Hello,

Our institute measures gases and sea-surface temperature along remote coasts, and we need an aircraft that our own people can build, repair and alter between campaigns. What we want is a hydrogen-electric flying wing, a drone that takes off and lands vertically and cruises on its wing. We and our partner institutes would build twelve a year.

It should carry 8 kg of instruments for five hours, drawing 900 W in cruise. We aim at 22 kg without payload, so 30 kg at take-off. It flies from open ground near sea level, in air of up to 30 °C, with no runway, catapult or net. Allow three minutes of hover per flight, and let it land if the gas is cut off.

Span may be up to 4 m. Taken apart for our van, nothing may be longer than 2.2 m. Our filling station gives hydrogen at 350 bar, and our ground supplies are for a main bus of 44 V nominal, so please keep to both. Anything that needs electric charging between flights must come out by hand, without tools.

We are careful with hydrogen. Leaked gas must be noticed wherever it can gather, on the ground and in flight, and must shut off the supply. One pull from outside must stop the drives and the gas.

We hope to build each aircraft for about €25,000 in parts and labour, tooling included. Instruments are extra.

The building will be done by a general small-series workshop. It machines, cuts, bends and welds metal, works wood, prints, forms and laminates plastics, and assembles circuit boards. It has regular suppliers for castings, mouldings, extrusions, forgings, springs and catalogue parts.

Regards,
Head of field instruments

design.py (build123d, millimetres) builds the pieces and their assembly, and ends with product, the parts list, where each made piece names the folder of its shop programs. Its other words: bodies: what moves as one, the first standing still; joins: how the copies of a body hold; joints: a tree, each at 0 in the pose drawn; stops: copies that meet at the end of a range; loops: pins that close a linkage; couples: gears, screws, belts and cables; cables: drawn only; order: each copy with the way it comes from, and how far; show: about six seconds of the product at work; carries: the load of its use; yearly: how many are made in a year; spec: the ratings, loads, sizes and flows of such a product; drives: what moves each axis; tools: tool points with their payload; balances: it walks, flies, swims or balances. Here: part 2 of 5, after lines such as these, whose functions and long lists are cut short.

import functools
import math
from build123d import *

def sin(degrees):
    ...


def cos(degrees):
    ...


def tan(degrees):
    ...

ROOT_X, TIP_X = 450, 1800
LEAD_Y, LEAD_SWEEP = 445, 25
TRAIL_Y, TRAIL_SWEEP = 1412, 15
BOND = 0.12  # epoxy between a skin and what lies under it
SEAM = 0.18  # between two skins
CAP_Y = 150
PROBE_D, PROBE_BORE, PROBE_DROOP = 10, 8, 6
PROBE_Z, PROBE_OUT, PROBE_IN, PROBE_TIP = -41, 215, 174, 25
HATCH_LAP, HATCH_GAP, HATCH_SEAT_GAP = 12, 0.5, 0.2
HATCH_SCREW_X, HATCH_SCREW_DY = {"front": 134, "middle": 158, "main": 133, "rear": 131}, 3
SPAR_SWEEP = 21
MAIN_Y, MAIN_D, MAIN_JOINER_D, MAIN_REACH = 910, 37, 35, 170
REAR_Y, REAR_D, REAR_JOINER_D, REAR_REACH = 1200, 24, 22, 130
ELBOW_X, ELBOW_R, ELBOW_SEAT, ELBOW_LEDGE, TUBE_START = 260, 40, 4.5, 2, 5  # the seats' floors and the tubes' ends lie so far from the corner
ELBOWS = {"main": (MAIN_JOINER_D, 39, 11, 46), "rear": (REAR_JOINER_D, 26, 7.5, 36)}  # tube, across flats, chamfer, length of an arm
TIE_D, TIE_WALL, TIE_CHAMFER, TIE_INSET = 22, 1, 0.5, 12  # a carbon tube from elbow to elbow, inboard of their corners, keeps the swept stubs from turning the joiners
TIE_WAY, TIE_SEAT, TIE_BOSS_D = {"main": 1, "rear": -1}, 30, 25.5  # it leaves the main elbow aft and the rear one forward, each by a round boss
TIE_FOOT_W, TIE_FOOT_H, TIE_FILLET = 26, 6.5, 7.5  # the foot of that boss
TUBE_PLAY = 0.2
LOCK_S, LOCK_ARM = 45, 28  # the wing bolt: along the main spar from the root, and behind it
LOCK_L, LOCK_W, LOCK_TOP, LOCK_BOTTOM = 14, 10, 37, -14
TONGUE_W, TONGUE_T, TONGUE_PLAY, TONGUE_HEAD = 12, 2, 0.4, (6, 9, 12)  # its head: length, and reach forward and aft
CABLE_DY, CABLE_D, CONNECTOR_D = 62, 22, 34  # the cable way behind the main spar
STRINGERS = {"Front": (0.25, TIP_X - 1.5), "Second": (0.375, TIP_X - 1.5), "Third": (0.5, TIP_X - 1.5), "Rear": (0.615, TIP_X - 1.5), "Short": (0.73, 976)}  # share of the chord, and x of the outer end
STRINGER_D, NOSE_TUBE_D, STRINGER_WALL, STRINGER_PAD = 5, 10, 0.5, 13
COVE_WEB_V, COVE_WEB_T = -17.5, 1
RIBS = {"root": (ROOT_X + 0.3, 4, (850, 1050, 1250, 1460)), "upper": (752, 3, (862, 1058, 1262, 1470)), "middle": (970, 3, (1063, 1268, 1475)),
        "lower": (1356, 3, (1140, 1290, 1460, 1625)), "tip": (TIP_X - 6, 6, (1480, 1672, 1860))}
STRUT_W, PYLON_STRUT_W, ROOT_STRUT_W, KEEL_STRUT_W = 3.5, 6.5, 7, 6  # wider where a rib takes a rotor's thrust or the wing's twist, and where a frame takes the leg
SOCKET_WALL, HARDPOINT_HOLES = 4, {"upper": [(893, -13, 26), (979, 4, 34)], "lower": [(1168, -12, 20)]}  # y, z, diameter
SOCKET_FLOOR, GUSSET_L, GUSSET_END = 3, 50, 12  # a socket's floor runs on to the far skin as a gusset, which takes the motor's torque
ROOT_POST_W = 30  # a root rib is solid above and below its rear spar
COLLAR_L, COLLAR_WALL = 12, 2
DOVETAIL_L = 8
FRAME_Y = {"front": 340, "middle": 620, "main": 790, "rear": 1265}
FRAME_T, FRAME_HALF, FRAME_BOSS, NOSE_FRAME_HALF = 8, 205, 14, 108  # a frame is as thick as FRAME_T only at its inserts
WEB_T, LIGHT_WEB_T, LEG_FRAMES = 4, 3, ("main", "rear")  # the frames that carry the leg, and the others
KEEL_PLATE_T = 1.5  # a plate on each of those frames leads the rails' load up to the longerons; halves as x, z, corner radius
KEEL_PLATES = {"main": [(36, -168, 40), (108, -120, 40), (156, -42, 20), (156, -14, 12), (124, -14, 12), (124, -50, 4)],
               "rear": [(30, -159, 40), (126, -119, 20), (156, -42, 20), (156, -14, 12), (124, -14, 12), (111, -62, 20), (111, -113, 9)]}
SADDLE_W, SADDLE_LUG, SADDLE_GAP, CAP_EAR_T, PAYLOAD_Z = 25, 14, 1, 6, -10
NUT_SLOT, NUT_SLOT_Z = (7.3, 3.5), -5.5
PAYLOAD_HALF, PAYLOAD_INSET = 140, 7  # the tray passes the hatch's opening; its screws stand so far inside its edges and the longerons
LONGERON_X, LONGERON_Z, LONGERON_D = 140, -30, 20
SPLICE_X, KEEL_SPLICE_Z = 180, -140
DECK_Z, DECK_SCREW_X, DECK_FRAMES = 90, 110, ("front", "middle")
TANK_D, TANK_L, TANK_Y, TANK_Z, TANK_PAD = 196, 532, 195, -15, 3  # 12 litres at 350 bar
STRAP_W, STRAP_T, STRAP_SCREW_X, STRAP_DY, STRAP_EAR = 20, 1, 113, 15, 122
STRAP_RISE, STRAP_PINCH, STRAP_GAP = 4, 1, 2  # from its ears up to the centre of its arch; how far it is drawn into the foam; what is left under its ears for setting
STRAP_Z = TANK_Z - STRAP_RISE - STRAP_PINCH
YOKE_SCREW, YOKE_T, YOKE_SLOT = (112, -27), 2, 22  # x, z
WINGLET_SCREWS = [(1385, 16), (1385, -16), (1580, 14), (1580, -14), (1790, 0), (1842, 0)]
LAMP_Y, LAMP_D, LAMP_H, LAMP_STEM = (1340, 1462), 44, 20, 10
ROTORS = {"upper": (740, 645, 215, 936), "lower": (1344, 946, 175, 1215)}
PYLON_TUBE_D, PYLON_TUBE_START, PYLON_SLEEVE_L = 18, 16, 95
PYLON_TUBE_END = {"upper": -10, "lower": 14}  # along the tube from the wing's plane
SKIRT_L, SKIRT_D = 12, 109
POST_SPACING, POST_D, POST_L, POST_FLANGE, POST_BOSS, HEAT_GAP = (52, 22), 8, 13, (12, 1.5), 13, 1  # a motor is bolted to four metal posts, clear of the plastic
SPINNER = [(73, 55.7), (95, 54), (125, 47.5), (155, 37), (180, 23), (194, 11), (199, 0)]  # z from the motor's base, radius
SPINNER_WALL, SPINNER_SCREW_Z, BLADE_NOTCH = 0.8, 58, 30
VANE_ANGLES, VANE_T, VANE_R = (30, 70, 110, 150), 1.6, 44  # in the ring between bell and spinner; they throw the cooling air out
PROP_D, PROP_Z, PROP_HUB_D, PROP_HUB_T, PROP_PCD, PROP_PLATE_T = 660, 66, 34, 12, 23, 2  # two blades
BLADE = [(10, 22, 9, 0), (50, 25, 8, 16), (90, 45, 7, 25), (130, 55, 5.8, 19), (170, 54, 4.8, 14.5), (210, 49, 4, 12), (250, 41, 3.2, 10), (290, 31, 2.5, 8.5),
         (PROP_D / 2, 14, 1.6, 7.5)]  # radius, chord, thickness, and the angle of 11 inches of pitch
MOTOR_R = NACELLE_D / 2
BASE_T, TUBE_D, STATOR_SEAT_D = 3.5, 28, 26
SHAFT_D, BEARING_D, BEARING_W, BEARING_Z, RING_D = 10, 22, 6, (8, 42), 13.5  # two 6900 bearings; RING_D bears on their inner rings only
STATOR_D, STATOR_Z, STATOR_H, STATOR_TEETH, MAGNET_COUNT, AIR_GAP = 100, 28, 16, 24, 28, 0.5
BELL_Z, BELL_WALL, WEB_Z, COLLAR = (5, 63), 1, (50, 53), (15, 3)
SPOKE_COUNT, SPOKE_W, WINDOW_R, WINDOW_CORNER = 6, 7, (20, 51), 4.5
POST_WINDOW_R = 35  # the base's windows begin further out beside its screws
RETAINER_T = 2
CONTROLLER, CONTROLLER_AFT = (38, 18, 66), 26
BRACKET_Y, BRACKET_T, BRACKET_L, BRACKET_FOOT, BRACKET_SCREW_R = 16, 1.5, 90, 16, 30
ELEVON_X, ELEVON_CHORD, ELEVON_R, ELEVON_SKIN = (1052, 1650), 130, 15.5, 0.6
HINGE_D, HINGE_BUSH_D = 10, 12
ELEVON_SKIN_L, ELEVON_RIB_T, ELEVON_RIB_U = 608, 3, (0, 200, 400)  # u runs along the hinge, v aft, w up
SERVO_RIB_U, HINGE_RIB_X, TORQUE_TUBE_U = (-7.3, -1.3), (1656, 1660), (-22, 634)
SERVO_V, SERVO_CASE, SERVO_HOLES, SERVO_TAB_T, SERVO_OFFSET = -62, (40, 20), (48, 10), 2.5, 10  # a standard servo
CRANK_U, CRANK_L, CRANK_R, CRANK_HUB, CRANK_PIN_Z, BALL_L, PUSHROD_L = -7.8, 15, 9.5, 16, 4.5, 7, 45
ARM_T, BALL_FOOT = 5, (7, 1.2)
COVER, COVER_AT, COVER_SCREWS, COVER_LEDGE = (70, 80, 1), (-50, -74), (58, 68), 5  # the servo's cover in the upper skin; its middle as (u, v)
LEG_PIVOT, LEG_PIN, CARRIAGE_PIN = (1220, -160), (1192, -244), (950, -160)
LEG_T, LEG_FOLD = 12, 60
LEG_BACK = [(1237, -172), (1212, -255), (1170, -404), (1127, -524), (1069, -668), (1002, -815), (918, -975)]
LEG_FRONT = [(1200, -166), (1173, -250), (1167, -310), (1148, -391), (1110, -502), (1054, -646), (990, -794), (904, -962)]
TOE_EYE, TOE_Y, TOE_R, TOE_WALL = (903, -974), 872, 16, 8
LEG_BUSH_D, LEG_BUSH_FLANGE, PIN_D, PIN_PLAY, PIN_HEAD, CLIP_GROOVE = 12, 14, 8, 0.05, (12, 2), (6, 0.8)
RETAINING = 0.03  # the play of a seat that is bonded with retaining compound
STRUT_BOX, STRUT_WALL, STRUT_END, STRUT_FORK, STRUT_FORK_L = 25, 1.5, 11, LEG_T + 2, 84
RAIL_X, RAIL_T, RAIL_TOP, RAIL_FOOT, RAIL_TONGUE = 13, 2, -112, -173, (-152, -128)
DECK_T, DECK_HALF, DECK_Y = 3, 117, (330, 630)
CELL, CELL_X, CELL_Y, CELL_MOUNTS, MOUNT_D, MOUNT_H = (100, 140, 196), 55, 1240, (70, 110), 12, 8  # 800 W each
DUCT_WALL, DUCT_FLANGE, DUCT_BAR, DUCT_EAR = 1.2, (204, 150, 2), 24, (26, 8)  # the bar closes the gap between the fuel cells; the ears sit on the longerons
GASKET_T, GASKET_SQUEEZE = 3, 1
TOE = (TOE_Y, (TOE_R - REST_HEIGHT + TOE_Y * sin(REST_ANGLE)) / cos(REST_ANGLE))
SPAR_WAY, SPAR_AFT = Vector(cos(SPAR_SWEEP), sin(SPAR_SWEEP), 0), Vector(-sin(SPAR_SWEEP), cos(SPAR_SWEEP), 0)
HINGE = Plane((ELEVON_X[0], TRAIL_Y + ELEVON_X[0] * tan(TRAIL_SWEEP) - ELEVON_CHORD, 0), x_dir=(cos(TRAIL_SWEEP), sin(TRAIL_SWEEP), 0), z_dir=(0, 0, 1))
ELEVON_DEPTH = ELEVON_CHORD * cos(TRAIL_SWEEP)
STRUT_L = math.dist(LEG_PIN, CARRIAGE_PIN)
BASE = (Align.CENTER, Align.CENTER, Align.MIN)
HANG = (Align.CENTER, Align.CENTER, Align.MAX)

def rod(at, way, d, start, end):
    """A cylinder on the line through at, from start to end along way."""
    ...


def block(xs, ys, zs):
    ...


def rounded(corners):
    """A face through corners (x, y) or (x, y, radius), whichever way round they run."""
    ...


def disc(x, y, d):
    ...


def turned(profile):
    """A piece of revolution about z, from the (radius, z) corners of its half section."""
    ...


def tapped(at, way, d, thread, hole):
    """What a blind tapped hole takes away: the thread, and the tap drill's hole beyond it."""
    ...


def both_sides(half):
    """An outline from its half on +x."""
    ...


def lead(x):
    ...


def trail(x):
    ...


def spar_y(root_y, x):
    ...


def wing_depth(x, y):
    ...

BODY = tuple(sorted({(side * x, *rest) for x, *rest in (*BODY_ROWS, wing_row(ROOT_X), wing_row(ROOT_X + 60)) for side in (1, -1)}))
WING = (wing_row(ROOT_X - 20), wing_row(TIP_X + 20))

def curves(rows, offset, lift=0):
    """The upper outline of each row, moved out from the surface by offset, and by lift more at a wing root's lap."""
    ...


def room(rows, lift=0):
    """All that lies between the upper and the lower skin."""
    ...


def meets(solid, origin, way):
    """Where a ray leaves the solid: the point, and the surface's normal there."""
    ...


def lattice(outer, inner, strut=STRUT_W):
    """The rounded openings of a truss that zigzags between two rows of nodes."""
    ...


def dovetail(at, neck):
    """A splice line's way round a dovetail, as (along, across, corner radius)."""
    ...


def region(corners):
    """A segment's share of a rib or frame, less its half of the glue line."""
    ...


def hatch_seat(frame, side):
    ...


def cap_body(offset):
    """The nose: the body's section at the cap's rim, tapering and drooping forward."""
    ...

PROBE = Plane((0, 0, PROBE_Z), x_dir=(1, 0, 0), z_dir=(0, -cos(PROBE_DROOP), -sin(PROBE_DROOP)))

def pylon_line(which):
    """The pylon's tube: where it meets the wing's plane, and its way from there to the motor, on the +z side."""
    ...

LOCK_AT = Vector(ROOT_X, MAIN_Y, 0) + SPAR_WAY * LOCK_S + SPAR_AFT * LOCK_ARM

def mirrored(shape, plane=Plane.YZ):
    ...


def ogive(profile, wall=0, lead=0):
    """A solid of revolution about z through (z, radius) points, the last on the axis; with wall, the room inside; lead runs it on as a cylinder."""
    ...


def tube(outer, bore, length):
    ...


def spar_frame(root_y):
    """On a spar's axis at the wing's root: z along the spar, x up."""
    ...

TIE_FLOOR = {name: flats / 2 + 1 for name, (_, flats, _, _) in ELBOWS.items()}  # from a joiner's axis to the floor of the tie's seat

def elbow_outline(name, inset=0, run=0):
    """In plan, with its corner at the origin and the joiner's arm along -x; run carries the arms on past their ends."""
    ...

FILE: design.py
def elbow(name):
    """Two seats are bored at the spars' sweep, and a third for the tie; the tubes are bonded in."""
    d, flats, corner, length = ELBOWS[name]
    foot, along, shoulder, tip = (-TIE_INSET, 0, 0), (0, TIE_WAY[name], 0), flats / 2 + TIE_FOOT_H, TIE_FLOOR[name] + TIE_SEAT
    with BuildPart() as knee:
        extrude(elbow_outline(name), flats / 2, both=True)
        rims = [edge for face in knee.faces().filter_by(Plane.XY) for edge in face.edges()]
        chamfer([edge for edge in rims if all(abs(edge.length - end) > 0.01 for end in (flats, TIE_FOOT_W))], corner)
        add(rod(foot, along, flats + TIE_FILLET, shoulder, tip), mode=Mode.SUBTRACT)  # above its foot the tie's arm is round
        add(rod(foot, along, TIE_BOSS_D, shoulder, tip))
        for way in (SPAR_WAY, (-1, 0, 0)):
            add(rod((0, 0, 0), way, d + TUBE_PLAY, ELBOW_SEAT, length + 1), mode=Mode.SUBTRACT)
            add(rod((0, 0, 0), way, d - 2 * ELBOW_LEDGE, -ELBOW_SEAT, length), mode=Mode.SUBTRACT)
        add(rod(foot, along, TIE_D + TUBE_PLAY, TIE_FLOOR[name], tip), mode=Mode.SUBTRACT)
    return knee.part


def make_main_elbow():
    return elbow("main")


def make_rear_elbow():
    return elbow("rear")


def tongue_way():
    """The slot for the wing's tongue, in the main spar's axes."""
    return block((-(TONGUE_T + TONGUE_PLAY) / 2, (TONGUE_T + TONGUE_PLAY) / 2), [side * (TONGUE_W + TONGUE_PLAY) / 2 - LOCK_ARM for side in (1, -1)], (-50, 50))


def make_wing_lock():
    """A collar on the main spar. Its post leads the wing bolt from the skin down through the tongue."""
    with BuildPart() as lock:
        with BuildSketch():
            Circle(MAIN_D / 2 + 2.5)
            add(rounded([(LOCK_BOTTOM, 0), (LOCK_BOTTOM, -LOCK_ARM - 9, 2), (4, -LOCK_ARM - 9, 2), (10, -LOCK_ARM - LOCK_W / 2, 5), (LOCK_TOP, -LOCK_ARM - LOCK_W / 2, 0.5),
                         (LOCK_TOP, LOCK_W / 2 - LOCK_ARM, 0.5), (18, LOCK_W / 2 - LOCK_ARM, 5), (12, 0)]))
            Circle((MAIN_D + TUBE_PLAY) / 2, mode=Mode.SUBTRACT)
        extrude(amount=LOCK_L / 2, both=True)
        add(tongue_way(), mode=Mode.SUBTRACT)
        add(rod((0, -LOCK_ARM, 0), (1, 0, 0), 5.5, LOCK_BOTTOM, LOCK_TOP), mode=Mode.SUBTRACT)
        add(rod((0, -LOCK_ARM, 0), (1, 0, 0), 6, LOCK_BOTTOM, LOCK_BOTTOM + 9), mode=Mode.SUBTRACT)
    return lock.part


STUB_SHIFT = RIBS["root"][1] + 0.6  # the body's rib lies so far inboard of the wing's


def tongue_y(x):
    return LOCK_AT.Y + (x - LOCK_AT.X) * tan(SPAR_SWEEP)


def make_wing_tongue():
    """Its head is bonded behind the body's rib; the wing bolt goes through its eye."""
    shoulder, half, (length, fore, aft) = RIBS["root"][0] - STUB_SHIFT - BOND, TONGUE_W / 2 / cos(SPAR_SWEEP), TONGUE_HEAD
    y, tips = tongue_y(shoulder), [LOCK_AT + SPAR_WAY * 9 + SPAR_AFT * (side * TONGUE_W / 2) for side in (-1, 1)]
    with BuildPart() as tongue:
        with BuildSketch():
            add(rounded([(shoulder - length, tongue_y(shoulder - length) - fore, 1), (shoulder, y - fore), (shoulder, y - half), *((p.X, p.Y, 5) for p in tips), (shoulder, y + half),
                         (shoulder, y + aft), (shoulder - length, tongue_y(shoulder - length) + aft, 1)]))
            with Locations((LOCK_AT.X, LOCK_AT.Y)):
                Circle(2.65, mode=Mode.SUBTRACT)
        extrude(amount=TONGUE_T)
    return tongue.part


@functools.cache
def stringer_line(name):
    """The ends of a stringer's axis under the left upper skin."""
    share, end = STRINGERS[name]
    hits = [meets(room(WING), (x, lead(x) + share * (trail(x) - lead(x)), 0), (0, 0, 1)) for x in (ROOT_X + 1.5, end)]
    return [point - normal * (STRINGER_D / 2) for point, normal in hits]


def nose_tube_line():
    """Both skins are bonded to this tube, behind their seam."""
    root, tip = (curve @ 0 + Vector(0, NOSE_TUBE_D / 2 / cos(LEAD_SWEEP), 0) for curve in curves(WING, 0))
    return [root + (tip - root) * ((x - root.X) / (tip.X - root.X)) for x in (ROOT_X + 2.5, TIP_X - 2.5)]


def line_length(line):
    return math.floor((line[1] - line[0]).length)


def stringer(line, d=STRINGER_D):
    return tube(d, d - 2 * STRINGER_WALL, line_length(line))


def channel(line, d, way, blunt=False):
    """What a rib gives up so that a tube is laid in from this way; blunt takes off all that would stand beyond the tube's middle."""
    along, way = (line[1] - line[0]).normalized(), Vector(way)
    with BuildPart() as cut:
        with BuildSketch(Plane(line[0] - along * 20, x_dir=way - along * way.dot(along), z_dir=along)):
            with Locations((d, 0)):
                SlotCenterToCenter(2 * d, d + TUBE_PLAY)
                if blunt:
                    Rectangle(2 * d - 1, 4 * d)
        extrude(amount=line_length(line) + 40)
    return cut.part


def stringers_at(name):
    return [which for which, (_, end) in STRINGERS.items() if end > RIBS[name][0]]


def stringer_at(which, x):
    root, tip = stringer_line(which)
    return root + (tip - root) * ((x - root.X) / (tip.X - root.X))


def cable_way_d(name):
    return CONNECTOR_D if name == "root" else CABLE_D


def rib_rings(name):
    """The (y, z, diameter) of the rings round a rib's holes."""
    x = RIBS[name][0] + RIBS[name][1] / 2
    rings = [(spar_y(MAIN_Y, x), 0, MAIN_D + 11), (spar_y(REAR_Y, x), 0, REAR_D + 9)]
    if name == "tip":
        return rings + [(y, 0, LAMP_STEM + 7) for y in LAMP_Y] + [(y, z, 12) for y, z in WINGLET_SCREWS]
    return rings + [(spar_y(MAIN_Y + CABLE_DY, x), 0, cable_way_d(name) + 9)] + [(tongue_y(x), 0, TONGUE_W + 16)] * (name == "root")


def rib_openings(name):
    """A truss between the posts that stand at rings, splices and hardpoint."""
    x, _, ends = RIBS[name]
    posts = [*((y, y) for y, _, _ in rib_rings(name)), *((y - 1, y + DOVETAIL_L + 2) for y in ends[:-1]), (ends[-1] - 2, 2000)]
    posts.append((spar_y(MAIN_Y, x) - 5, spar_y(MAIN_Y, x) + 5))
    if name == "root":
        posts.append((spar_y(REAR_Y, x) - ROOT_POST_W / 2, spar_y(REAR_Y, x) + ROOT_POST_W / 2))
    if name in ROTORS:
        posts.append((ROTORS[name][3] - 62, ends[1]))
    start, cells = lead(x) + NOSE_TUBE_D + 8, []
    for post, after in sorted(posts):
        if post - start > 18:
            steps = max(round((post - start) / (1.5 * wing_depth(x, (start + post) / 2) + 8)), 1)
            ys = [start + (post - start) * k / steps for k in range(steps + 1)]
            strut = PYLON_STRUT_W if name in ROTORS and ends[1] < start < spar_y(REAR_Y, x) else ROOT_STRUT_W if name == "root" and MAIN_Y < start < REAR_Y else STRUT_W
            cells += lattice([(y, wing_depth(x, y) - 2) for y in ys], [(y, 2 - wing_depth(x, y)) for y in ys], strut)
        start = max(start, after)
    pads = [stringer_at(which, x + RIBS[name][1] / 2) for which in stringers_at(name)]
    rings = [disc(*ring) for ring in rib_rings(name)] + [disc(p.Y, side * p.Z, STRINGER_PAD) for p in pads for side in (1, -1)]
    return [face for cell in cells for face in cell.cut(*rings).faces() if face.area > 60] + [disc(*hole) for hole in HARDPOINT_HOLES.get(name, [])]


@functools.cache
def rib(name):
    x, thick, _ = RIBS[name]
    spars, start = [(spar_frame(MAIN_Y), MAIN_D), (spar_frame(REAR_Y), REAR_D)], x + thick - COLLAR_L if name in ROTORS else x
    with BuildPart() as whole:
        with BuildSketch(Plane.YZ.offset(x)):
            add(rounded([(600, -50), (2000, -50), (2000, 50), (600, 50)]))
            add(rib_openings(name), mode=Mode.SUBTRACT)
        extrude(amount=thick)
        if name not in ("root", "tip"):
            for frame, d in spars:
                add(rod(frame.origin, SPAR_WAY, d + 2 * COLLAR_WALL, 0, 1500) & block((start, start + COLLAR_L), (0, 2000), (-50, 50)))
        if name in ROTORS:
            foot, way = pylon_line(name)
            floor, web = Plane(foot + way * (PYLON_TUBE_END[name] - SOCKET_FLOOR), x_dir=(1, 0, 0), z_dir=way), x - foot.X
            with BuildSketch(floor):  # the hardpoint
                Circle(PYLON_TUBE_D / 2 + SOCKET_WALL)
                Rectangle(web + 1, PYLON_TUBE_D, align=(Align.MIN, Align.CENTER))
            extrude(amount=100)
            with BuildSketch(floor):  # its gusset
                Polygon((web + 1, 0), (-PYLON_TUBE_D / 2, 0), (web - GUSSET_END, -GUSSET_L), (web + 1, -GUSSET_L), align=None)
            extrude(amount=SOCKET_FLOOR)
            add(rod(foot, way, PYLON_TUBE_D + TUBE_PLAY, PYLON_TUBE_END[name], 120), mode=Mode.SUBTRACT)
        add(room(WING), mode=Mode.INTERSECT)
        for frame, d in spars:
            add(rod(frame.origin, SPAR_WAY, d + TUBE_PLAY, -50, 1500), mode=Mode.SUBTRACT)
        notches = [channel(stringer_line(which), STRINGER_D, (0, 0, 1)) for which in stringers_at(name)]
        add([*notches, *(notch.mirror(Plane.XY) for notch in notches), channel(nose_tube_line(), NOSE_TUBE_D, (0, -1, 0), blunt=True)], mode=Mode.SUBTRACT)
        if name == "root":
            add(spars[0][0] * tongue_way(), mode=Mode.SUBTRACT)
        if name == "tip":
            for y in LAMP_Y:
                add(rod((TIP_X, y, 0), (-1, 0, 0), LAMP_STEM + 0.4, 0, thick), mode=Mode.SUBTRACT)
            for y, z in WINGLET_SCREWS:
                add(rod((TIP_X, y, z), (-1, 0, 0), 5, 0, thick), mode=Mode.SUBTRACT)
        else:
            add(rod((ROOT_X, MAIN_Y + CABLE_DY, 0), SPAR_WAY, cable_way_d(name) + TUBE_PLAY, -50, 1500), mode=Mode.SUBTRACT)
    return whole.part


def rib_segment(name, number):
    """Segments slide on along the spars, so their dovetails lean that way."""
    x, _, ends = RIBS[name]

    def splice(y):
        return [(y, -60), *((y + along, *rest) for along, *rest in dovetail(0, round(0.6 * wing_depth(x, y)))), (y, 60)]

    front = splice(ends[number - 2]) if number > 1 else [(600, -60), (600, 60)]
    back = splice(ends[number - 1]) if number < len(ends) else [(ends[-1], -60), (ends[-1], 60)]
    with BuildPart() as segment:
        extrude(Plane.YZ.offset(x) * region(front + back[::-1]), 40, dir=SPAR_WAY, both=True)
        add(rib(name), mode=Mode.INTERSECT)
    return segment.part


@functools.cache
def body_slice(y):
    return room(BODY) & block((-FRAME_HALF, FRAME_HALF), (y - FRAME_T / 2, y + FRAME_BOSS), (-250, 250))


def frame_openings(y, centre, inner, solid, heavy=0):
    """A frame's lattice on its left side, between the nodes inner and the skin, less what must stay solid; so many cells from the keel are heavy."""
    outer = []
    for x, z in inner:
        way = Vector(x, 0, z - centre).normalized()
        reach = min((meets(body_slice(y), (0, y + dy, centre), way)[0] - Vector(0, y + dy, centre)).length for dy in (-3, 3)) - 4
        outer.append((way.X * reach, centre + way.Z * reach))
    cells = lattice(outer[heavy:], inner[heavy:]) + (lattice(outer[:heavy + 1], inner[:heavy + 1], KEEL_STRUT_W) if heavy else [])
    return [f for cell in cells for f in cell.cut(*solid).faces() if f.area > 130]


def tongue_slots():
    with BuildSketch() as slots:
        with GridLocations(2 * RAIL_X + RAIL_T, 0, 2, 1), Locations((0, sum(RAIL_TONGUE) / 2)):
            Rectangle(RAIL_T + TUBE_PLAY, RAIL_TONGUE[1] - RAIL_TONGUE[0] + TUBE_PLAY)
    return slots.faces()


def keel_plate(name):
    """Bonded to its frame, from one longeron under the rails' tongues to the other. x across, y up."""
    with BuildPart() as plate:
        with BuildSketch():
            add(rounded(both_sides(KEEL_PLATES[name])))
            if name == "main":
                with Locations((0, TANK_Z)):
                    Circle(TANK_D / 2 + TANK_PAD + 2, mode=Mode.SUBTRACT)
            with GridLocations(2 * LONGERON_X, 0, 2, 1), Locations((0, LONGERON_Z)):
                Circle((LONGERON_D + TUBE_PLAY) / 2, mode=Mode.SUBTRACT)
            add(tongue_slots(), mode=Mode.SUBTRACT)
        extrude(amount=KEEL_PLATE_T)
    return plate.part


def make_keel_plate():
    return keel_plate("main")


def make_rear_keel_plate():
    return keel_plate("rear")


@functools.cache
def frame(name):
    """An open-topped lattice frame; the front and middle ones cradle the cylinder, the others carry the leg's rails."""
    y = FRAME_Y[name]
    face, cradle, horn, web = y - FRAME_T / 2, TANK_D / 2 + TANK_PAD, DECK_HALF + 4, WEB_T if name in LEG_FRAMES else LIGHT_WEB_T
    top = round(meets(body_slice(y), (horn + 4, y - 2, 0), (0, 0, 1))[0].Z - 1)
    tip = [(horn, top, 1), (horn + 12, top), (horn + 12, 220)]
    if name == "rear":
        bay = [(110, RAIL_TOP, 8), (110, 60, 20), (horn, 85, 20), *tip]
        nodes = [(24, -116), (55, -116), (85, -116), (114, -100), (114, -70), (114, -40), (114, -5), (114, 25), (114, 55), (124, 85)]
    else:
        bay = [(125, TANK_Z, 3), (125, 55, 20), (101, 78, 6), (101, DECK_Z), (horn, DECK_Z), *tip]
        nodes = [*(((cradle + 5) * cos(a), TANK_Z + (cradle + 5) * sin(a)) for a in (-80, -67, -54, -41, -28, -15)), (129, -10), (129, 15), (129, 42), (126, 72), (126, 105)]
    inserts = [(DECK_SCREW_X, DECK_Z)] * (name in DECK_FRAMES)
    solid = [disc(LONGERON_X, LONGERON_Z, LONGERON_D + (14 if name in LEG_FRAMES else 9)), disc(SPLICE_X, -4, 30), disc(HATCH_SCREW_X[name], hatch_seat(name, 1).origin.Z - 8, 30),
             *(disc(x, z - 4, 18) for x, z in inserts), Face(rounded(both_sides([*bay[:-3], (horn, 220)])).outer_wire().offset_2d(4)), rounded(both_sides([(RAIL_X + 9, -100), (RAIL_X + 9, -220)])),
             *(rounded([(100, z + 3), (FRAME_HALF, z + 3), (FRAME_HALF, z - 3), (100, z - 3)]) for z in (0, LONGERON_Z)),
             rounded([(LONGERON_X - 3, LONGERON_Z), (LONGERON_X + 3, LONGERON_Z), (LONGERON_X + 3, -200), (LONGERON_X - 3, -200)]),
             *([disc(STRAP_SCREW_X, STRAP_Z - 3, 34)] if name != "rear" else [])]
    cells = frame_openings(y, TANK_Z, nodes, solid, 4 * (name in LEG_FRAMES))
    with BuildPart() as whole:
        with BuildSketch(Plane.XZ.offset(-face - web)):
            Rectangle(2 * FRAME_HALF + 2, 440)
            add(cells, mode=Mode.SUBTRACT)
            add([c.mirror(Plane.YZ) for c in cells], mode=Mode.SUBTRACT)
            add(rounded(both_sides(bay)), mode=Mode.SUBTRACT)
            if name != "rear":
                with Locations((0, TANK_Z)):
                    Circle(cradle, mode=Mode.SUBTRACT)
            with GridLocations(2 * LONGERON_X, 0, 2, 1), Locations((0, LONGERON_Z)):
                Circle((LONGERON_D + TUBE_PLAY) / 2, mode=Mode.SUBTRACT)
            if name in LEG_FRAMES:
                add(tongue_slots(), mode=Mode.SUBTRACT)
        extrude(amount=web)
        add(body_slice(y), mode=Mode.INTERSECT)
        for side in (1, -1):
            seat = hatch_seat(name, side)
            with BuildSketch(Plane((seat.origin.X, face, seat.origin.Z), x_dir=(seat.z_dir.Z, 0, -seat.z_dir.X), z_dir=(0, -1, 0))):
                RectangleRounded(FRAME_BOSS - 2, 24, 2)
            boss = extrude(amount=-FRAME_BOSS + 1, mode=Mode.PRIVATE)
            add(boss.split(seat.offset(-HATCH_SEAT_GAP), Keep.BOTTOM).split(Plane.XY.offset(seat.origin.Z + 1.5), Keep.BOTTOM))
            add(rod(seat.origin, seat.z_dir, 4, -7, 1), mode=Mode.SUBTRACT)
            for x, z in inserts:
                add(block((side * x - 5, side * x + 5), (face, face + FRAME_T), (z - 9, z)))
                add(rod((side * x, y, z), (0, 0, -1), 4, 0, 7.5), mode=Mode.SUBTRACT)
            if name not in LEG_FRAMES:
                ledge = STRAP_Z - STRAP_GAP
                add(block((side * (cradle + 4), side * STRAP_EAR), (face, y + STRAP_DY + 6), (ledge - 10, ledge)))
                add(rod((side * STRAP_SCREW_X, y + STRAP_DY, ledge), (0, 0, -1), 4, 0, 8), mode=Mode.SUBTRACT)
            if name == "main":
                add(rod((side * YOKE_SCREW[0], face, YOKE_SCREW[1]), (0, 1, 0), 4, 0, WEB_T), mode=Mode.SUBTRACT)
    return whole.part


def frame_segment(name, side, upper):
    keel = dovetail(KEEL_SPLICE_Z, 12)
    flank = [(side * across, -along, r) for along, across, r in dovetail(SPLICE_X, 12)]
    corners = [(0, 0), *flank, (side * 250, 0), *([(side * 250, 250), (0, 250)] if upper else [(side * 250, -250), (0, -250), *keel])]
    with BuildPart() as segment:
        extrude(Plane.XZ.offset(-FRAME_Y[name]) * region(corners), 30, both=True)
        add(frame(name), mode=Mode.INTERSECT)
    return segment.part


PROBE_SEAT_Z = PROBE_Z + (CAP_Y + FRAME_T / 2) * tan(PROBE_DROOP)


@functools.cache
def nose_frame():
    """The ring that joins cap and shells, with spokes to the probe's seat."""
    y, splices = CAP_Y + FRAME_T / 2, (45, -75)
    nodes = [(24 * cos(a), PROBE_SEAT_Z + 24 * sin(a)) for a in (-78, -56, -34, -14, 4, 22, 42, 62, 80)]
    cells = frame_openings(y, PROBE_SEAT_Z, nodes, [disc(4, z, 30) for z in splices])
    with BuildPart() as whole:
        add(cap_body(0) & block((-200, 200), (CAP_Y - WEB_T / 2, CAP_Y + WEB_T / 2), (-200, 200)))
        with BuildSketch(Plane.XZ.offset(-y)):
            add(cells)
            add([c.mirror(Plane.YZ) for c in cells])
            with GridLocations(0, 2 * (NOSE_FRAME_HALF + 10), 1, 2):
                Rectangle(300, 20)
        extrude(amount=20, both=True, mode=Mode.SUBTRACT)
        add(rod(PROBE.origin, PROBE.z_dir, PROBE_D + TUBE_PLAY, -200, 0), mode=Mode.SUBTRACT)
    return whole.part, splices


def nose_frame_half(side):
    whole, splices = nose_frame()
    corners = [(0, 150), (side * 200, 150), (side * 200, -150), (0, -150), *(p for z in sorted(splices) for p in dovetail(z, 12))]
    with BuildPart() as half:
        extrude(Plane.XZ.offset(-CAP_Y) * region(corners), 30, both=True)
        add(whole, mode=Mode.INTERSECT)
    return half.part


DUCT_Y = CELL_Y + CELL[1] / 2 + GASKET_T - GASKET_SQUEEZE
LONGERON_Y = (FRAME_Y["front"] - 10, DUCT_Y + DUCT_FLANGE[2] + DUCT_EAR[1])


def make_longeron():
    return tube(LONGERON_D, LONGERON_D - 2, LONGERON_Y[1] - LONGERON_Y[0])


def saddle_ear(d):
    return d / 2 + 6.5


def saddle(d):
    """Bonded on a longeron. Two screws draw its cap across an open gap, and clamp a joiner of diameter d; its lug carries the payload tray."""
    ear, half, r = saddle_ear(d), SADDLE_W / 2, (LONGERON_D + TUBE_PLAY) / 2
    with BuildPart() as block_:
        with BuildSketch(Plane.XZ.offset(ear + 5)):
            add(rounded(both_sides([(half - 7, LONGERON_Z - half), (half, LONGERON_Z - half + 7), (half, -SADDLE_GAP, 2)])))
            with Locations((0, LONGERON_Z)):  # the bore, with a roof that prints
                Circle(r, mode=Mode.SUBTRACT)
                add(rounded(both_sides([(r * cos(45), r * sin(45)), (r * tan(22.5) - 0.2, r + 0.2)])), mode=Mode.SUBTRACT)
        extrude(amount=-(2 * ear + 10 + SADDLE_LUG))
        add(block((-half, half), (ear + 5, 99), (PAYLOAD_Z, 0)), mode=Mode.SUBTRACT)
        add(rod((0, 0, 0), (1, 0, 0), d, -half, half), mode=Mode.SUBTRACT)
        for side in (1, -1):  # each nut slides in from an end
            add(rod((0, side * ear, 0), (0, 0, -1), 4.5, 0, 12), mode=Mode.SUBTRACT)
            add(block((-NUT_SLOT[0] / 2, NUT_SLOT[0] / 2), (side * (ear - 4.3), side * (ear + 5)), (NUT_SLOT_Z - NUT_SLOT[1], NUT_SLOT_Z)), mode=Mode.SUBTRACT)
        for x in (-PAYLOAD_INSET, PAYLOAD_INSET):  # the inboard one takes the insert
            add(rod((x, ear + 5 + SADDLE_LUG / 2, PAYLOAD_Z), (0, 0, -1), 5, 0, 8.5), mode=Mode.SUBTRACT)
    return block_.part


def saddle_cap(d):
    ear = saddle_ear(d)
    with BuildPart() as cap:
        with BuildSketch(Plane.YZ):
            Circle(d / 2 + 2.6)
            RectangleRounded(2 * ear + 10, 2 * CAP_EAR_T, 2)
            Circle(d / 2, mode=Mode.SUBTRACT)
            Rectangle(99, 99, align=(Align.CENTER, Align.MAX), mode=Mode.SUBTRACT)
        extrude(amount=SADDLE_W / 2, both=True)
        for y in (-ear, ear):
            add(rod((0, y, 0), (0, 0, 1), 4.5, 0, CAP_EAR_T), mode=Mode.SUBTRACT)
    return cap.part


def make_main_saddle():
    return saddle(MAIN_JOINER_D)


def make_rear_saddle():
    return saddle(REAR_JOINER_D)


def make_main_saddle_cap():
    return saddle_cap(MAIN_JOINER_D)


def make_rear_saddle_cap():
    return saddle_cap(REAR_JOINER_D)


def make_root_rib_nose():
    return rib_segment("root", 1)


def make_root_rib_front():
    return rib_segment("root", 2)


def make_root_rib_rear():
    return rib_segment("root", 3)


def make_root_rib_tail():
    return rib_segment("root", 4)


def make_upper_rib_nose():
    return rib_segment("upper", 1)


def make_left_upper_hardpoint():
    return rib_segment("upper", 2)


def make_right_upper_hardpoint():
    return mirrored(rib_segment("upper", 2), Plane.XY)


def make_upper_rib_rear():
    return rib_segment("upper", 3)


def make_upper_rib_tail():
    return rib_segment("upper", 4)


def make_middle_rib_nose():
    return rib_segment("middle", 1)


def make_middle_rib_centre():
    return rib_segment("middle", 2)


def make_middle_rib_tail():
    return rib_segment("middle", 3)


def make_lower_rib_nose():
    return rib_segment("lower", 1)


def make_left_lower_hardpoint():
    return mirrored(rib_segment("lower", 2), Plane.XY)


def make_right_lower_hardpoint():
    return rib_segment("lower", 2)


def make_lower_rib_rear():
    return rib_segment("lower", 3)


def make_lower_rib_tail():
    return rib_segment("lower", 4)


def make_tip_rib_nose():
    return rib_segment("tip", 1)


def make_tip_rib_centre():
    return rib_segment("tip", 2)


def make_tip_rib_tail():
    return rib_segment("tip", 3)


def make_left_front_cradle():
    return frame_segment("front", 1, upper=False)


def make_right_front_cradle():
    return frame_segment("front", -1, upper=False)


def make_left_front_horn():
    return frame_segment("front", 1, upper=True)


def make_right_front_horn():
    return frame_segment("front", -1, upper=True)


def make_left_middle_cradle():
    return frame_segment("middle", 1, upper=False)


def make_right_middle_cradle():
    return frame_segment("middle", -1, upper=False)


def make_left_middle_horn():
    return frame_segment("middle", 1, upper=True)


def make_right_middle_horn():
    return frame_segment("middle", -1, upper=True)


def make_left_main_cradle():
    return frame_segment("main", 1, upper=False)


def make_right_main_cradle():
    return frame_segment("main", -1, upper=False)


def make_left_main_horn():
    return frame_segment("main", 1, upper=True)


def make_right_main_horn():
    return frame_segment("main", -1, upper=True)

def make_left_rear_cradle():
    return frame_segment("rear", 1, upper=False)


def make_right_rear_cradle():
    return frame_segment("rear", -1, upper=False)


def make_left_rear_horn():
    return frame_segment("rear", 1, upper=True)


def make_right_rear_horn():
    return frame_segment("rear", -1, upper=True)


def make_left_nose_frame():
    return nose_frame_half(1)


def make_right_nose_frame():
    return nose_frame_half(-1)


# ---------------------------------------------------------------- motors and rotors

def spoke_window(inner=WINDOW_R[0]):
    """One of the cooling windows between the spokes of a motor's base or bell, about +x."""
    half = 180 / SPOKE_COUNT
    with BuildSketch() as window:
        Circle(WINDOW_R[1])
        Circle(inner, mode=Mode.SUBTRACT)
        with Locations((SPOKE_W / 2 / sin(half), 0)):
            Polygon((0, 0), (99, -99 * tan(half)), (99, 99 * tan(half)), align=None, mode=Mode.INTERSECT)
        fillet(window.vertices(), WINDOW_CORNER)
    return window.face()


WINDOW_ANGLES = [(k + 0.5) * 360 / SPOKE_COUNT for k in range(SPOKE_COUNT)]
BELL_WINDOWS = {WINDOW_R[0]: WINDOW_ANGLES}  # inner radius, and angles
BASE_WINDOWS = {WINDOW_R[0]: [a for a in WINDOW_ANGLES if a % 90 == 0], POST_WINDOW_R: [a for a in WINDOW_ANGLES if a % 90]}


def spoke_windows(pattern):
    return [spoke_window(inner).rotate(Axis.Z, a) for inner, angles in pattern.items() for a in angles]


TUBE_END, BEARING_SEAT_R = BEARING_Z[1] + BEARING_W, (BEARING_D + RETAINING) / 2
BASE_OUTSIDE = [(STATOR_SEAT_D / 2 - 0.5, TUBE_END), (STATOR_SEAT_D / 2, TUBE_END - 0.5), (STATOR_SEAT_D / 2, STATOR_Z), (TUBE_D / 2, STATOR_Z), (TUBE_D / 2, BASE_T),
                (MOTOR_R - 0.5, BASE_T), (MOTOR_R, BASE_T - 0.5), (MOTOR_R, -SKIRT_L)]
BASE_REAR_BORE = [(SKIRT_D / 2 + 0.5, -SKIRT_L), (SKIRT_D / 2, 0.5 - SKIRT_L), (SKIRT_D / 2, 0), (BEARING_D / 2 + 0.5, 0), (BEARING_D / 2 + 0.5, BEARING_Z[0] - 0.5),
                  (BEARING_SEAT_R, BEARING_Z[0]), (BEARING_SEAT_R, BEARING_Z[0] + BEARING_W), (9.5, BEARING_Z[0] + BEARING_W)]
BASE_FRONT_BORE = [(BEARING_D / 2 + 0.5, TUBE_END), (BEARING_SEAT_R, TUBE_END - 0.5), (BEARING_SEAT_R, BEARING_Z[1] - 0.2), (9.5, BEARING_Z[1] - 0.2)]  # the front bearing is bonded where its spacer sets it
BRACKET_SCREWS = [(BRACKET_SCREW_R * cos(a), BRACKET_SCREW_R * sin(a)) for a in (60, 120)]


def make_motor_base():
    """A straight driver reaches its four screws through the windows of bell and stator."""
    with BuildPart() as base:
        add(turned(BASE_OUTSIDE + BASE_REAR_BORE + BASE_FRONT_BORE[::-1]))
        extrude(spoke_windows(BASE_WINDOWS), BASE_T, dir=(0, 0, 1), mode=Mode.SUBTRACT)
        with Locations(*BRACKET_SCREWS):
            Cylinder(1.5, BASE_T, align=BASE, mode=Mode.SUBTRACT)
        with GridLocations(*POST_SPACING, 2, 2):
            Cylinder(2.25, BASE_T, align=BASE, mode=Mode.SUBTRACT)
    return base.part


MAGNET_Z = (STATOR_Z - 1, STATOR_Z + STATOR_H + 1)
BELL_BORE = [(MOTOR_R - BELL_WALL + 0.3, BELL_Z[0]), (MOTOR_R - BELL_WALL, BELL_Z[0] + 0.3), (MOTOR_R - BELL_WALL, MAGNET_Z[1]), (SKIRT_D / 2, MAGNET_Z[1]), (SKIRT_D / 2, WEB_Z[0])]
BELL_HUB_BORE = [(COLLAR[0] / 2 + 0.1, PROP_Z), (COLLAR[0] / 2 + 0.1, PROP_Z - COLLAR[1]), (SHAFT_D / 2 + 0.3, PROP_Z - COLLAR[1]), (SHAFT_D / 2 + 0.01, PROP_Z - COLLAR[1] - 0.3),
                 (SHAFT_D / 2 + 0.01, WEB_Z[0])]
BELL_OUTSIDE = [(PROP_HUB_D / 2, PROP_Z), (PROP_HUB_D / 2, BELL_Z[1]), (MOTOR_R, BELL_Z[1]), (MOTOR_R, BELL_Z[0])]
PROP_SCREWS = [(PROP_PCD / 2 * cos(a), PROP_PCD / 2 * sin(a)) for a in range(45, 360, 90)]
PROP_THREAD, PROP_HOLE = 9, 12


def make_bell():
    with BuildPart() as bell:
        add(turned(BELL_OUTSIDE + BELL_BORE + BELL_HUB_BORE[::-1]))
        with BuildSketch(Plane.XY.offset(WEB_Z[1])):
            Circle(SKIRT_D / 2)
            Circle(PROP_HUB_D / 2, mode=Mode.SUBTRACT)
        extrude(amount=PROP_Z, mode=Mode.SUBTRACT)
        extrude(spoke_windows(BELL_WINDOWS), PROP_Z, dir=(0, 0, 1), mode=Mode.SUBTRACT)
        for x, y in PROP_SCREWS:
            add(tapped((x, y, PROP_Z), (0, 0, -1), 3, PROP_THREAD, PROP_HOLE), mode=Mode.SUBTRACT)
        for side in (1, -1):
            add(rod((0, 0, SPINNER_SCREW_Z), (0, side, 0), 3.4, MOTOR_R - 3, MOTOR_R + 1), mode=Mode.SUBTRACT)
    return bell.part


SHAFT_Z = (BEARING_Z[0] + 0.5, PROP_Z + PROP_HUB_T + PROP_PLATE_T)
SHAFT_SEAT_R = SHAFT_D / 2 - 0.005  # g6
SHAFT = [(SHAFT_SEAT_R - 0.5, SHAFT_Z[0]), (SHAFT_SEAT_R, SHAFT_Z[0] + 0.5), (SHAFT_SEAT_R, PROP_Z - COLLAR[1]), (COLLAR[0] / 2, PROP_Z - COLLAR[1]), (COLLAR[0] / 2, PROP_Z - 0.2),
         (SHAFT_D / 2 - 0.02, PROP_Z - 0.2), (SHAFT_D / 2 - 0.02, SHAFT_Z[1] - 0.5), (SHAFT_D / 2 - 0.52, SHAFT_Z[1])]
SHAFT_THREAD, SHAFT_HOLE, SHAFT_BORE = 10, 13, (6.5, 48)


def make_shaft():
    """The screw in its tail draws inner rings, spacers and bell tight against the collar."""
    with BuildPart() as shaft:
        add(turned([(0, SHAFT_Z[0]), *SHAFT, (0, SHAFT_Z[1])]))
        add(tapped((0, 0, SHAFT_Z[0]), (0, 0, 1), 4, SHAFT_THREAD, SHAFT_HOLE), mode=Mode.SUBTRACT)
        with Locations((0, 0, SHAFT_Z[1])):
            Hole(SHAFT_BORE[0] / 2, SHAFT_BORE[1])
    return shaft.part


RINGS = {"bearing spacer": (SHAFT_D + 0.2, BEARING_Z[1] - BEARING_Z[0] - BEARING_W), "bell spacer": (SHAFT_D + 0.2, WEB_Z[0] - TUBE_END), "retainer": (4.3, RETAINER_T)}  # bore, length


def make_bearing_spacer():
    return tube(RING_D, *RINGS["bearing spacer"])


def make_bell_spacer():
    return tube(RING_D, *RINGS["bell spacer"])


def make_retainer():
    return tube(RING_D, *RINGS["retainer"])


def make_stator():
    yoke, shoe = STATOR_D / 2 - 14, STATOR_D / 2 - 2
    with BuildPart() as stator:
        with BuildSketch():
            Circle(STATOR_D / 2)
            Circle(shoe, mode=Mode.SUBTRACT)
            with PolarLocations(shoe, STATOR_TEETH, 180 / STATOR_TEETH):
                Rectangle(8, 2, mode=Mode.SUBTRACT)
            with PolarLocations((yoke + shoe) / 2, STATOR_TEETH):
                Rectangle(shoe - yoke + 2, 4)
            Circle(yoke)
            Circle(yoke - 4, mode=Mode.SUBTRACT)
            with PolarLocations(yoke / 2, SPOKE_COUNT):
                Rectangle(yoke - 2, 4)
            Circle(STATOR_SEAT_D / 2 + 3)
            Circle(STATOR_SEAT_D / 2 + 0.02, mode=Mode.SUBTRACT)
        extrude(amount=STATOR_H)
        with Locations((0, 0, STATOR_H / 2)), PolarLocations((yoke + shoe) / 2, STATOR_TEETH):  # windings
            Box(shoe - yoke - 1.5, 8.6, STATOR_H + 7)
    return stator.part


def make_magnet_ring():
    outside, face = MOTOR_R - BELL_WALL - 0.03, STATOR_D / 2 + AIR_GAP
    with BuildPart() as ring:
        with BuildSketch():
            Circle(outside)
            Circle(outside - 2, mode=Mode.SUBTRACT)
            with PolarLocations(face + 1.3, MAGNET_COUNT):
                Rectangle(2.6, 9)
        extrude(amount=MAGNET_Z[1] - MAGNET_Z[0])
    return ring.part


def make_controller_bracket():
    """Carries the controller behind the motor, and leads its heat to the base."""
    top = BRACKET_Y + BRACKET_FOOT
    with BuildPart() as bracket:
        with BuildSketch(Plane.YZ):
            add(rounded([(top, 0), (BRACKET_Y, 0, 2 * BRACKET_T), (BRACKET_Y, -BRACKET_L), (BRACKET_Y + BRACKET_T, -BRACKET_L),
                         (BRACKET_Y + BRACKET_T, -BRACKET_T, BRACKET_T), (top, -BRACKET_T)]))
        extrude(amount=CONTROLLER[0] / 2 + 2, both=True)
        with Locations(*BRACKET_SCREWS):
            Cylinder(1.7, BRACKET_T, align=HANG, mode=Mode.SUBTRACT)
    return bracket.part


def make_controller():
    with BuildPart() as controller:
        Box(*CONTROLLER, align=(Align.CENTER, Align.MAX, Align.MAX))
        with Locations((0, -CONTROLLER[1], -CONTROLLER[2] / 2)), GridLocations(5, 0, 7, 1):  # cooling fins
            Box(2.6, 8, CONTROLLER[2], mode=Mode.SUBTRACT)
    return controller.part


def propeller(hand):
    sections = []
    for r, chord, thick, angle in BLADE:
        plane = Plane((r, 0, PROP_HUB_T / 2), x_dir=(0, cos(angle), hand * sin(angle)), z_dir=(1, 0, 0))
        front, back = plane.from_local_coords((chord / 2, 0)), plane.from_local_coords((-chord / 2, 0))
        face, rear = (plane.from_local_coords((0, share * thick)) for share in (0.6, -0.4))
        sections.append(Wire([Edge.make_spline([front, face, back]), Edge.make_spline([back, rear, front])]))
    blade = Solid.make_loft(sections)
    with BuildPart() as prop:
        Cylinder(PROP_HUB_D / 2, PROP_HUB_T, align=BASE)
        add([blade, blade.rotate(Axis.Z, 180)])
        Cylinder(SHAFT_D / 2, PROP_HUB_T, align=BASE, mode=Mode.SUBTRACT)
        with Locations(*PROP_SCREWS):
            Cylinder(1.6, PROP_HUB_T, align=BASE, mode=Mode.SUBTRACT)
    return prop.part


def make_tractor_propeller():
    return propeller(1)


def make_reverse_propeller():
    return propeller(-1)


def make_prop_plate():
    with BuildPart() as plate:
        with BuildSketch():
            Circle(PROP_HUB_D / 2)
            Circle(SHAFT_D / 2 + 0.15, mode=Mode.SUBTRACT)
            with Locations(*PROP_SCREWS):
                Circle(1.7, mode=Mode.SUBTRACT)
        extrude(amount=PROP_PLATE_T)
    return plate.part


def make_spinner():
    """Its vanes draw air from the nacelle's tail over controller and windings, and throw it out ahead of the bell."""
    spigot, rim, foot, (cone, cone_r) = SKIRT_D / 2 - 0.2, BELL_Z[1], WEB_Z[1], SPINNER[0]
    with BuildPart() as spinner:
        add(ogive(SPINNER))
        add(ogive(SPINNER, SPINNER_WALL), mode=Mode.SUBTRACT)
        add(turned([(spigot - 1.6, foot), (spigot - 0.5, foot), (spigot, foot + 0.5), (spigot, rim), (spigot - 1.6, rim)]))
        with BuildSketch(*(Plane.XZ.rotated((0, 0, side * a)) for a in VANE_ANGLES for side in (1, -1))):
            Polygon((spigot - 1, foot + 1), (spigot - 0.2, rim), (cone_r - 0.5, cone), (cone_r - 0.8, cone + 9), (VANE_R, cone), (VANE_R, rim), align=None)
        extrude(amount=VANE_T / 2, both=True)
        with BuildSketch(Plane.XY.offset(foot)):
            with PolarLocations(spigot - 4, 2, 90):
                Rectangle(6, 9)
        extrude(amount=rim - foot)
        with BuildSketch(Plane.YZ):  # the blades' notches
            with Locations((0, PROP_Z + PROP_HUB_T / 2 - 20)):
                SlotCenterToCenter(40, BLADE_NOTCH, rotation=90)
        extrude(amount=MOTOR_R + 1, both=True, mode=Mode.SUBTRACT)
        for side in (1, -1):
            add(rod((0, 0, SPINNER_SCREW_Z), (0, side, 0), 4.1, spigot - 8, spigot + 1), mode=Mode.SUBTRACT)
    return spinner.part


# ---------------------------------------------------------------- elevons, in the hinge's axes

ELEVON_CORE_R = ELEVON_R - ELEVON_SKIN - BOND
ELEVON_TAPER = math.degrees(math.asin(ELEVON_CORE_R / ELEVON_DEPTH))


def elevon_section(offset, depth=ELEVON_DEPTH):
    """A round nose about the hinge, and two flats that meet at the trailing edge."""
    r = ELEVON_CORE_R + offset
    v, w, tail = r * sin(ELEVON_TAPER), r * cos(ELEVON_TAPER), (r - depth * sin(ELEVON_TAPER)) / cos(ELEVON_TAPER)
    return Face(Wire([Edge.make_three_point_arc((v, w), (-r, 0), (v, -w)), *Wire.make_polygon([(v, -w), (depth, -tail), (depth, tail), (v, w)], close=False).edges()]))


def elevon_openings():
    vs = [10, 34, 56, 76]
    depths = [(ELEVON_DEPTH - v) * tan(ELEVON_TAPER) for v in vs]
    return [rounded([(a + 1, 2.5 - p, 2), (b - 2, 2.5 - q, 2), (b - 2, q - 2.5, 2), (a + 1, p - 2.5, 2)]) for a, b, p, q in zip(vs, vs[1:], depths, depths[1:])]


def make_elevon_skin():
    with BuildPart() as half:
        with BuildSketch(Plane.YZ):
            add(elevon_section(BOND + ELEVON_SKIN))
            add(elevon_section(BOND), mode=Mode.SUBTRACT)
        extrude(amount=ELEVON_SKIN_L)
        split(bisect_by=Plane.XY.offset(SEAM / 2))
    return half.part


def make_elevon_rib():
    with BuildPart() as rib_:
        with BuildSketch(Plane.YZ):
            add(elevon_section(0, ELEVON_DEPTH - 8))
            add(elevon_openings(), mode=Mode.SUBTRACT)
        extrude(amount=ELEVON_RIB_T)
        add(rod((0, 0, 0), (1, 0, 0), HINGE_D + 2 * COLLAR_WALL, 0, COLLAR_L))
        add(rod((0, 0, 0), (1, 0, 0), HINGE_D + TUBE_PLAY, 0, COLLAR_L), mode=Mode.SUBTRACT)
    return rib_.part


def across_hinge(u):
    return Plane(HINGE.from_local_coords((u, 0, 0)), x_dir=HINGE.y_dir, z_dir=HINGE.x_dir)


def make_elevon_tip():
    """Closes the elevon along the line of flight; in the airframe's axes."""
    with BuildPart() as pockets:
        extrude([across_hinge(ELEVON_SKIN_L - 6) * f for f in elevon_openings()], 60, dir=HINGE.x_dir)
        split(bisect_by=Plane.YZ.offset(ELEVON_X[1] - 1.5), keep=Keep.BOTTOM)
    with BuildPart() as tip:
        extrude(across_hinge(ELEVON_SKIN_L + BOND) * elevon_section(BOND + ELEVON_SKIN), 60, dir=HINGE.x_dir)
        extrude(across_hinge(ELEVON_SKIN_L - 5) * elevon_section(0, ELEVON_DEPTH - 8), 6, dir=HINGE.x_dir)
        split(bisect_by=Plane.YZ.offset(ELEVON_X[1]), keep=Keep.BOTTOM)
        add(pockets.part, mode=Mode.SUBTRACT)
        add(rod(HINGE.origin, HINGE.x_dir, HINGE_D + TUBE_PLAY, 0, 700), mode=Mode.SUBTRACT)
    return tip.part


def make_torque_tube():
    with BuildPart() as shaft:
        add(rod((0, 0, 0), (1, 0, 0), HINGE_D, *TORQUE_TUBE_U))
        add(rod((0, 0, 0), (1, 0, 0), HINGE_D - 2, *TORQUE_TUBE_U), mode=Mode.SUBTRACT)
        add(rod((CRANK_U - CRANK_PIN_Z, 0, 0), (0, 1, 0), 3, -HINGE_D, HINGE_D), mode=Mode.SUBTRACT)
    return shaft.part


def fork():
    """The slot by which a rib is pushed onto the rear spar from behind."""
    with BuildPart() as slot:
        with BuildSketch(spar_frame(REAR_Y)):
            with Locations((0, 20)):
                SlotCenterToCenter(40, REAR_D + TUBE_PLAY, rotation=90)
        extrude(amount=1500)
    return slot.part


SERVO_MIDDLE = SERVO_V - SERVO_OFFSET
SERVO_SCREWS = [(SERVO_MIDDLE + a * SERVO_HOLES[0] / 2, b * SERVO_HOLES[1] / 2) for a in (1, -1) for b in (1, -1)]


def make_servo_rib():
    """Holds the servo and the inner bush, and closes the elevon's bay."""
    with BuildPart() as rib_:
        with BuildSketch(Plane.YZ.offset(SERVO_RIB_U[0])):
            add(rounded([(-136, -40), (80, -40), (80, 40), (-136, 40)]))
            with Locations((SERVO_MIDDLE, 0)):
                Rectangle(SERVO_CASE[0] + 0.5, SERVO_CASE[1] + 0.5, mode=Mode.SUBTRACT)
            with Locations(*SERVO_SCREWS):
                Circle(2, mode=Mode.SUBTRACT)
            with Locations((-107, 0)):
                Circle(5, mode=Mode.SUBTRACT)
            with Locations((-27, 0)):
                SlotOverall(30, 24, mode=Mode.SUBTRACT)
            with Locations((38, 0)):
                SlotOverall(48, 11, mode=Mode.SUBTRACT)
            Circle((HINGE_BUSH_D + TUBE_PLAY) / 2, mode=Mode.SUBTRACT)
        extrude(amount=SERVO_RIB_U[1] - SERVO_RIB_U[0])
        add(room(WING).moved(HINGE.location.inverse()), mode=Mode.INTERSECT)
        add(fork().moved(HINGE.location.inverse()), mode=Mode.SUBTRACT)
    return rib_.part


def make_cover_frame():
    """Bonded under the skin's opening; the cover lies on z = 0."""
    with BuildPart() as ring:
        with BuildSketch():
            RectangleRounded(COVER[0] + 2 * COVER_LEDGE, COVER[1] + 2 * COVER_LEDGE, 8)
            RectangleRounded(COVER[0] - 6, COVER[1] - 6, 8, mode=Mode.SUBTRACT)
        extrude(amount=-1.5)
        with GridLocations(*COVER_SCREWS, 2, 2):
            Cylinder(4.5, 4.5, align=HANG)
            Cylinder(2, 4.5, align=HANG, mode=Mode.SUBTRACT)
    return ring.part


def make_servo_cover():
    with BuildPart() as cover:
        with BuildSketch():
            RectangleRounded(*COVER[:2], 6)
            with GridLocations(*COVER_SCREWS, 2, 2):
                Circle(1.7, mode=Mode.SUBTRACT)
        extrude(amount=COVER[2])
    return cover.part


def make_hinge_rib():
    """Holds the outer bush; in the airframe's axes."""
    front = spar_y(REAR_Y, HINGE_RIB_X[0]) - 9
    with BuildPart() as rib_:
        add(block(HINGE_RIB_X, (front, front + 180), (-40, 40)))
        add(rod(HINGE.origin, HINGE.x_dir, HINGE_BUSH_D + 6, 0, TORQUE_TUBE_U[1]) & block((HINGE_RIB_X[0], 2000), (0, 2000), (-40, 40)))
        add(room(WING), mode=Mode.INTERSECT)
        add(fork(), mode=Mode.SUBTRACT)
        add(rod(HINGE.origin, HINGE.x_dir, HINGE_BUSH_D + TUBE_PLAY, 0, 700), mode=Mode.SUBTRACT)
    return rib_.part


def make_cove_web():
    """Joins the two skins ahead of the elevon, from the servo's rib to the hinge's; x is along the hinge and y is up."""
    end = (HINGE_RIB_X[0] - HINGE.from_local_coords((0, COVE_WEB_V - COVE_WEB_T, 0)).X) / cos(TRAIL_SWEEP) - BOND
    stations = [SERVO_RIB_U[1] + BOND + (end - SERVO_RIB_U[1] - BOND) * k / 3 for k in range(4)]
    edge = [(u, meets(room(WING), HINGE.from_local_coords((u, COVE_WEB_V, 0)), (0, 0, 1))[0].Z) for u in stations]
    with BuildPart() as web:
        with BuildSketch():
            add(rounded([*edge, *((u, -w) for u, w in edge[::-1])]))
        extrude(amount=COVE_WEB_T)
    return web.part


CRANK_THREAD, CRANK_HOLE = 7, 10


def crank_outline(hub):
    with BuildSketch() as outline:
        slope = math.degrees(math.asin((hub / 2 - 3.5) / CRANK_R))
        Circle(hub / 2)
        with Locations((0, CRANK_R)):
            Circle(3.5)
        add(rounded(both_sides([(hub / 2 * cos(slope), hub / 2 * sin(slope)), (3.5 * cos(slope), CRANK_R + 3.5 * sin(slope))])))
    return outline.face()


def make_crank():
    with BuildPart() as crank:
        extrude(crank_outline(CRANK_HUB), CRANK_L, dir=(0, 0, 1))
        Cylinder(HINGE_D / 2 + 0.015, CRANK_L, align=BASE, mode=Mode.SUBTRACT)
        add(tapped((0, CRANK_R, CRANK_L), (0, 0, -1), 3, CRANK_THREAD, CRANK_HOLE), mode=Mode.SUBTRACT)
        add(rod((0, 0, CRANK_PIN_Z), (1, 0, 0), 3, -CRANK_HUB, CRANK_HUB), mode=Mode.SUBTRACT)
    return crank.part


ARM_Z = SERVO_RIB_U[0] - CRANK_U + CRANK_L  # from the servo's lugs to the face of its arm


def make_servo_case():
    """Its lugs lie on z = 0, its output on the z axis."""
    with BuildPart() as case:
        with Locations((SERVO_OFFSET, 0, -28)):
            Box(*SERVO_CASE, 37, align=BASE)
        fillet(case.edges().filter_by(Axis.Z), 1.5)
        with BuildSketch():
            with Locations((SERVO_OFFSET, 0)):
                RectangleRounded(SERVO_HOLES[0] + 7, SERVO_CASE[1] - 2, 2)
                with GridLocations(*SERVO_HOLES, 2, 2):
                    Circle(1.7, mode=Mode.SUBTRACT)
        extrude(amount=SERVO_TAB_T)
        Cylinder(3.02, 9, align=BASE, mode=Mode.SUBTRACT)
    return case.part


def make_servo_output():
    with BuildPart() as output:
        Cylinder(3, ARM_Z, align=BASE)
        extrude(Pos(0, 0, ARM_Z) * crank_outline(11), ARM_T, dir=(0, 0, -1))
        add(rod((0, CRANK_R, ARM_Z), (0, 0, -1), 3, 0, ARM_T), mode=Mode.SUBTRACT)
    return output.part


def make_link_ball():
    with BuildPart() as ball:
        with Locations((0, 0, BALL_L / 2)):
            Sphere(3)
        Cylinder(2.2, BALL_L, align=BASE)
        Cylinder(BALL_FOOT[0] / 2, BALL_FOOT[1], align=BASE)
        Cylinder(1.55, BALL_L, align=BASE, mode=Mode.SUBTRACT)
    return ball.part


LINK_THREAD = (7.5, 17)


def make_link_socket():
    with BuildPart() as socket:
        Cylinder(4, 3)
        add(rod((0, 0, 0), (1, 0, 0), 2.8, 2, 6))
        add(rod((0, 0, 0), (1, 0, 0), 5.5, 5, LINK_THREAD[1]))
        Sphere(3.02, mode=Mode.SUBTRACT)
        add(rod((0, 0, 0), (1, 0, 0), 3, *LINK_THREAD), mode=Mode.SUBTRACT)
    return socket.part


def plain_bush(bore, outside, length, flange=0):
    """From z = 0 down."""
    with BuildPart() as bush:
        Cylinder(outside / 2, length, align=HANG)
        if flange:
            Cylinder(flange / 2, 1, align=BASE)
        Cylinder(bore / 2 + 0.03, 4 * length, mode=Mode.SUBTRACT)
    return bush.part


# ---------------------------------------------------------------- the leg and its drive; flat pieces are drawn with x aft and y up

def folded(point):
    """Where a point of the leg lies when the leg is up."""
    y, z = point[0] - LEG_PIVOT[0], point[1] - LEG_PIVOT[1]
    return LEG_PIVOT[0] + y * cos(LEG_FOLD) + z * sin(LEG_FOLD), LEG_PIVOT[1] - y * sin(LEG_FOLD) + z * cos(LEG_FOLD)


STROKE = CARRIAGE_PIN[0] - folded(LEG_PIN)[0] + math.sqrt(STRUT_L ** 2 - (folded(LEG_PIN)[1] - CARRIAGE_PIN[1]) ** 2)


def leg_outline():
    toe = Edge.make_line(TOE_EYE, TOE)
    with BuildSketch() as outline:
        with BuildLine():
            Spline(LEG_BACK)
            Line(LEG_BACK[-1], LEG_FRONT[-1])
            Spline(LEG_FRONT)
            Line(LEG_FRONT[0], LEG_BACK[0])
        make_face()
        with Locations(LEG_PIVOT):
            Circle(21)
        with Locations(toe @ 0.5):
            SlotCenterPoint((0, 0), toe @ 1 - toe @ 0.5, 2 * TOE_R)
            SlotCenterPoint((0, 0), toe @ 1 - toe @ 0.5, 2 * (TOE_R - TOE_WALL), mode=Mode.SUBTRACT)
    return outline.face()


def make_leg():
    """It tapers with its bending moment."""
    with BuildPart() as leg:
        extrude(leg_outline(), LEG_T, dir=(0, 0, 1))
        with Locations(LEG_PIVOT, LEG_PIN):
            Cylinder(LEG_BUSH_D / 2, LEG_T, align=BASE, mode=Mode.SUBTRACT)
    return leg.part


BUSH_L = {"rail": 2 * RAIL_X - 0.4, "strut": STRUT_BOX - 2 * STRUT_WALL - 0.4}


def leg_bush(length):
    """Bonded in the leg or the carriage's lug, up to its shoulder; z = 0 is the middle."""
    r, bore, end = (LEG_BUSH_D - RETAINING) / 2, PIN_D / 2, length / 2
    return [(bore, -end), (r - 0.5, -end), (r, 1 - end), (r, LEG_T / 2), (LEG_BUSH_FLANGE / 2, LEG_T / 2), (LEG_BUSH_FLANGE / 2, end), (bore, end)]


def make_rail_bush():
    return turned(leg_bush(BUSH_L["rail"]))


def make_strut_bush():
    return turned(leg_bush(BUSH_L["strut"]))


PIN_GRIP = {"rail": 2 * (RAIL_X + RAIL_T) + 0.6, "strut": STRUT_BOX + 0.6}
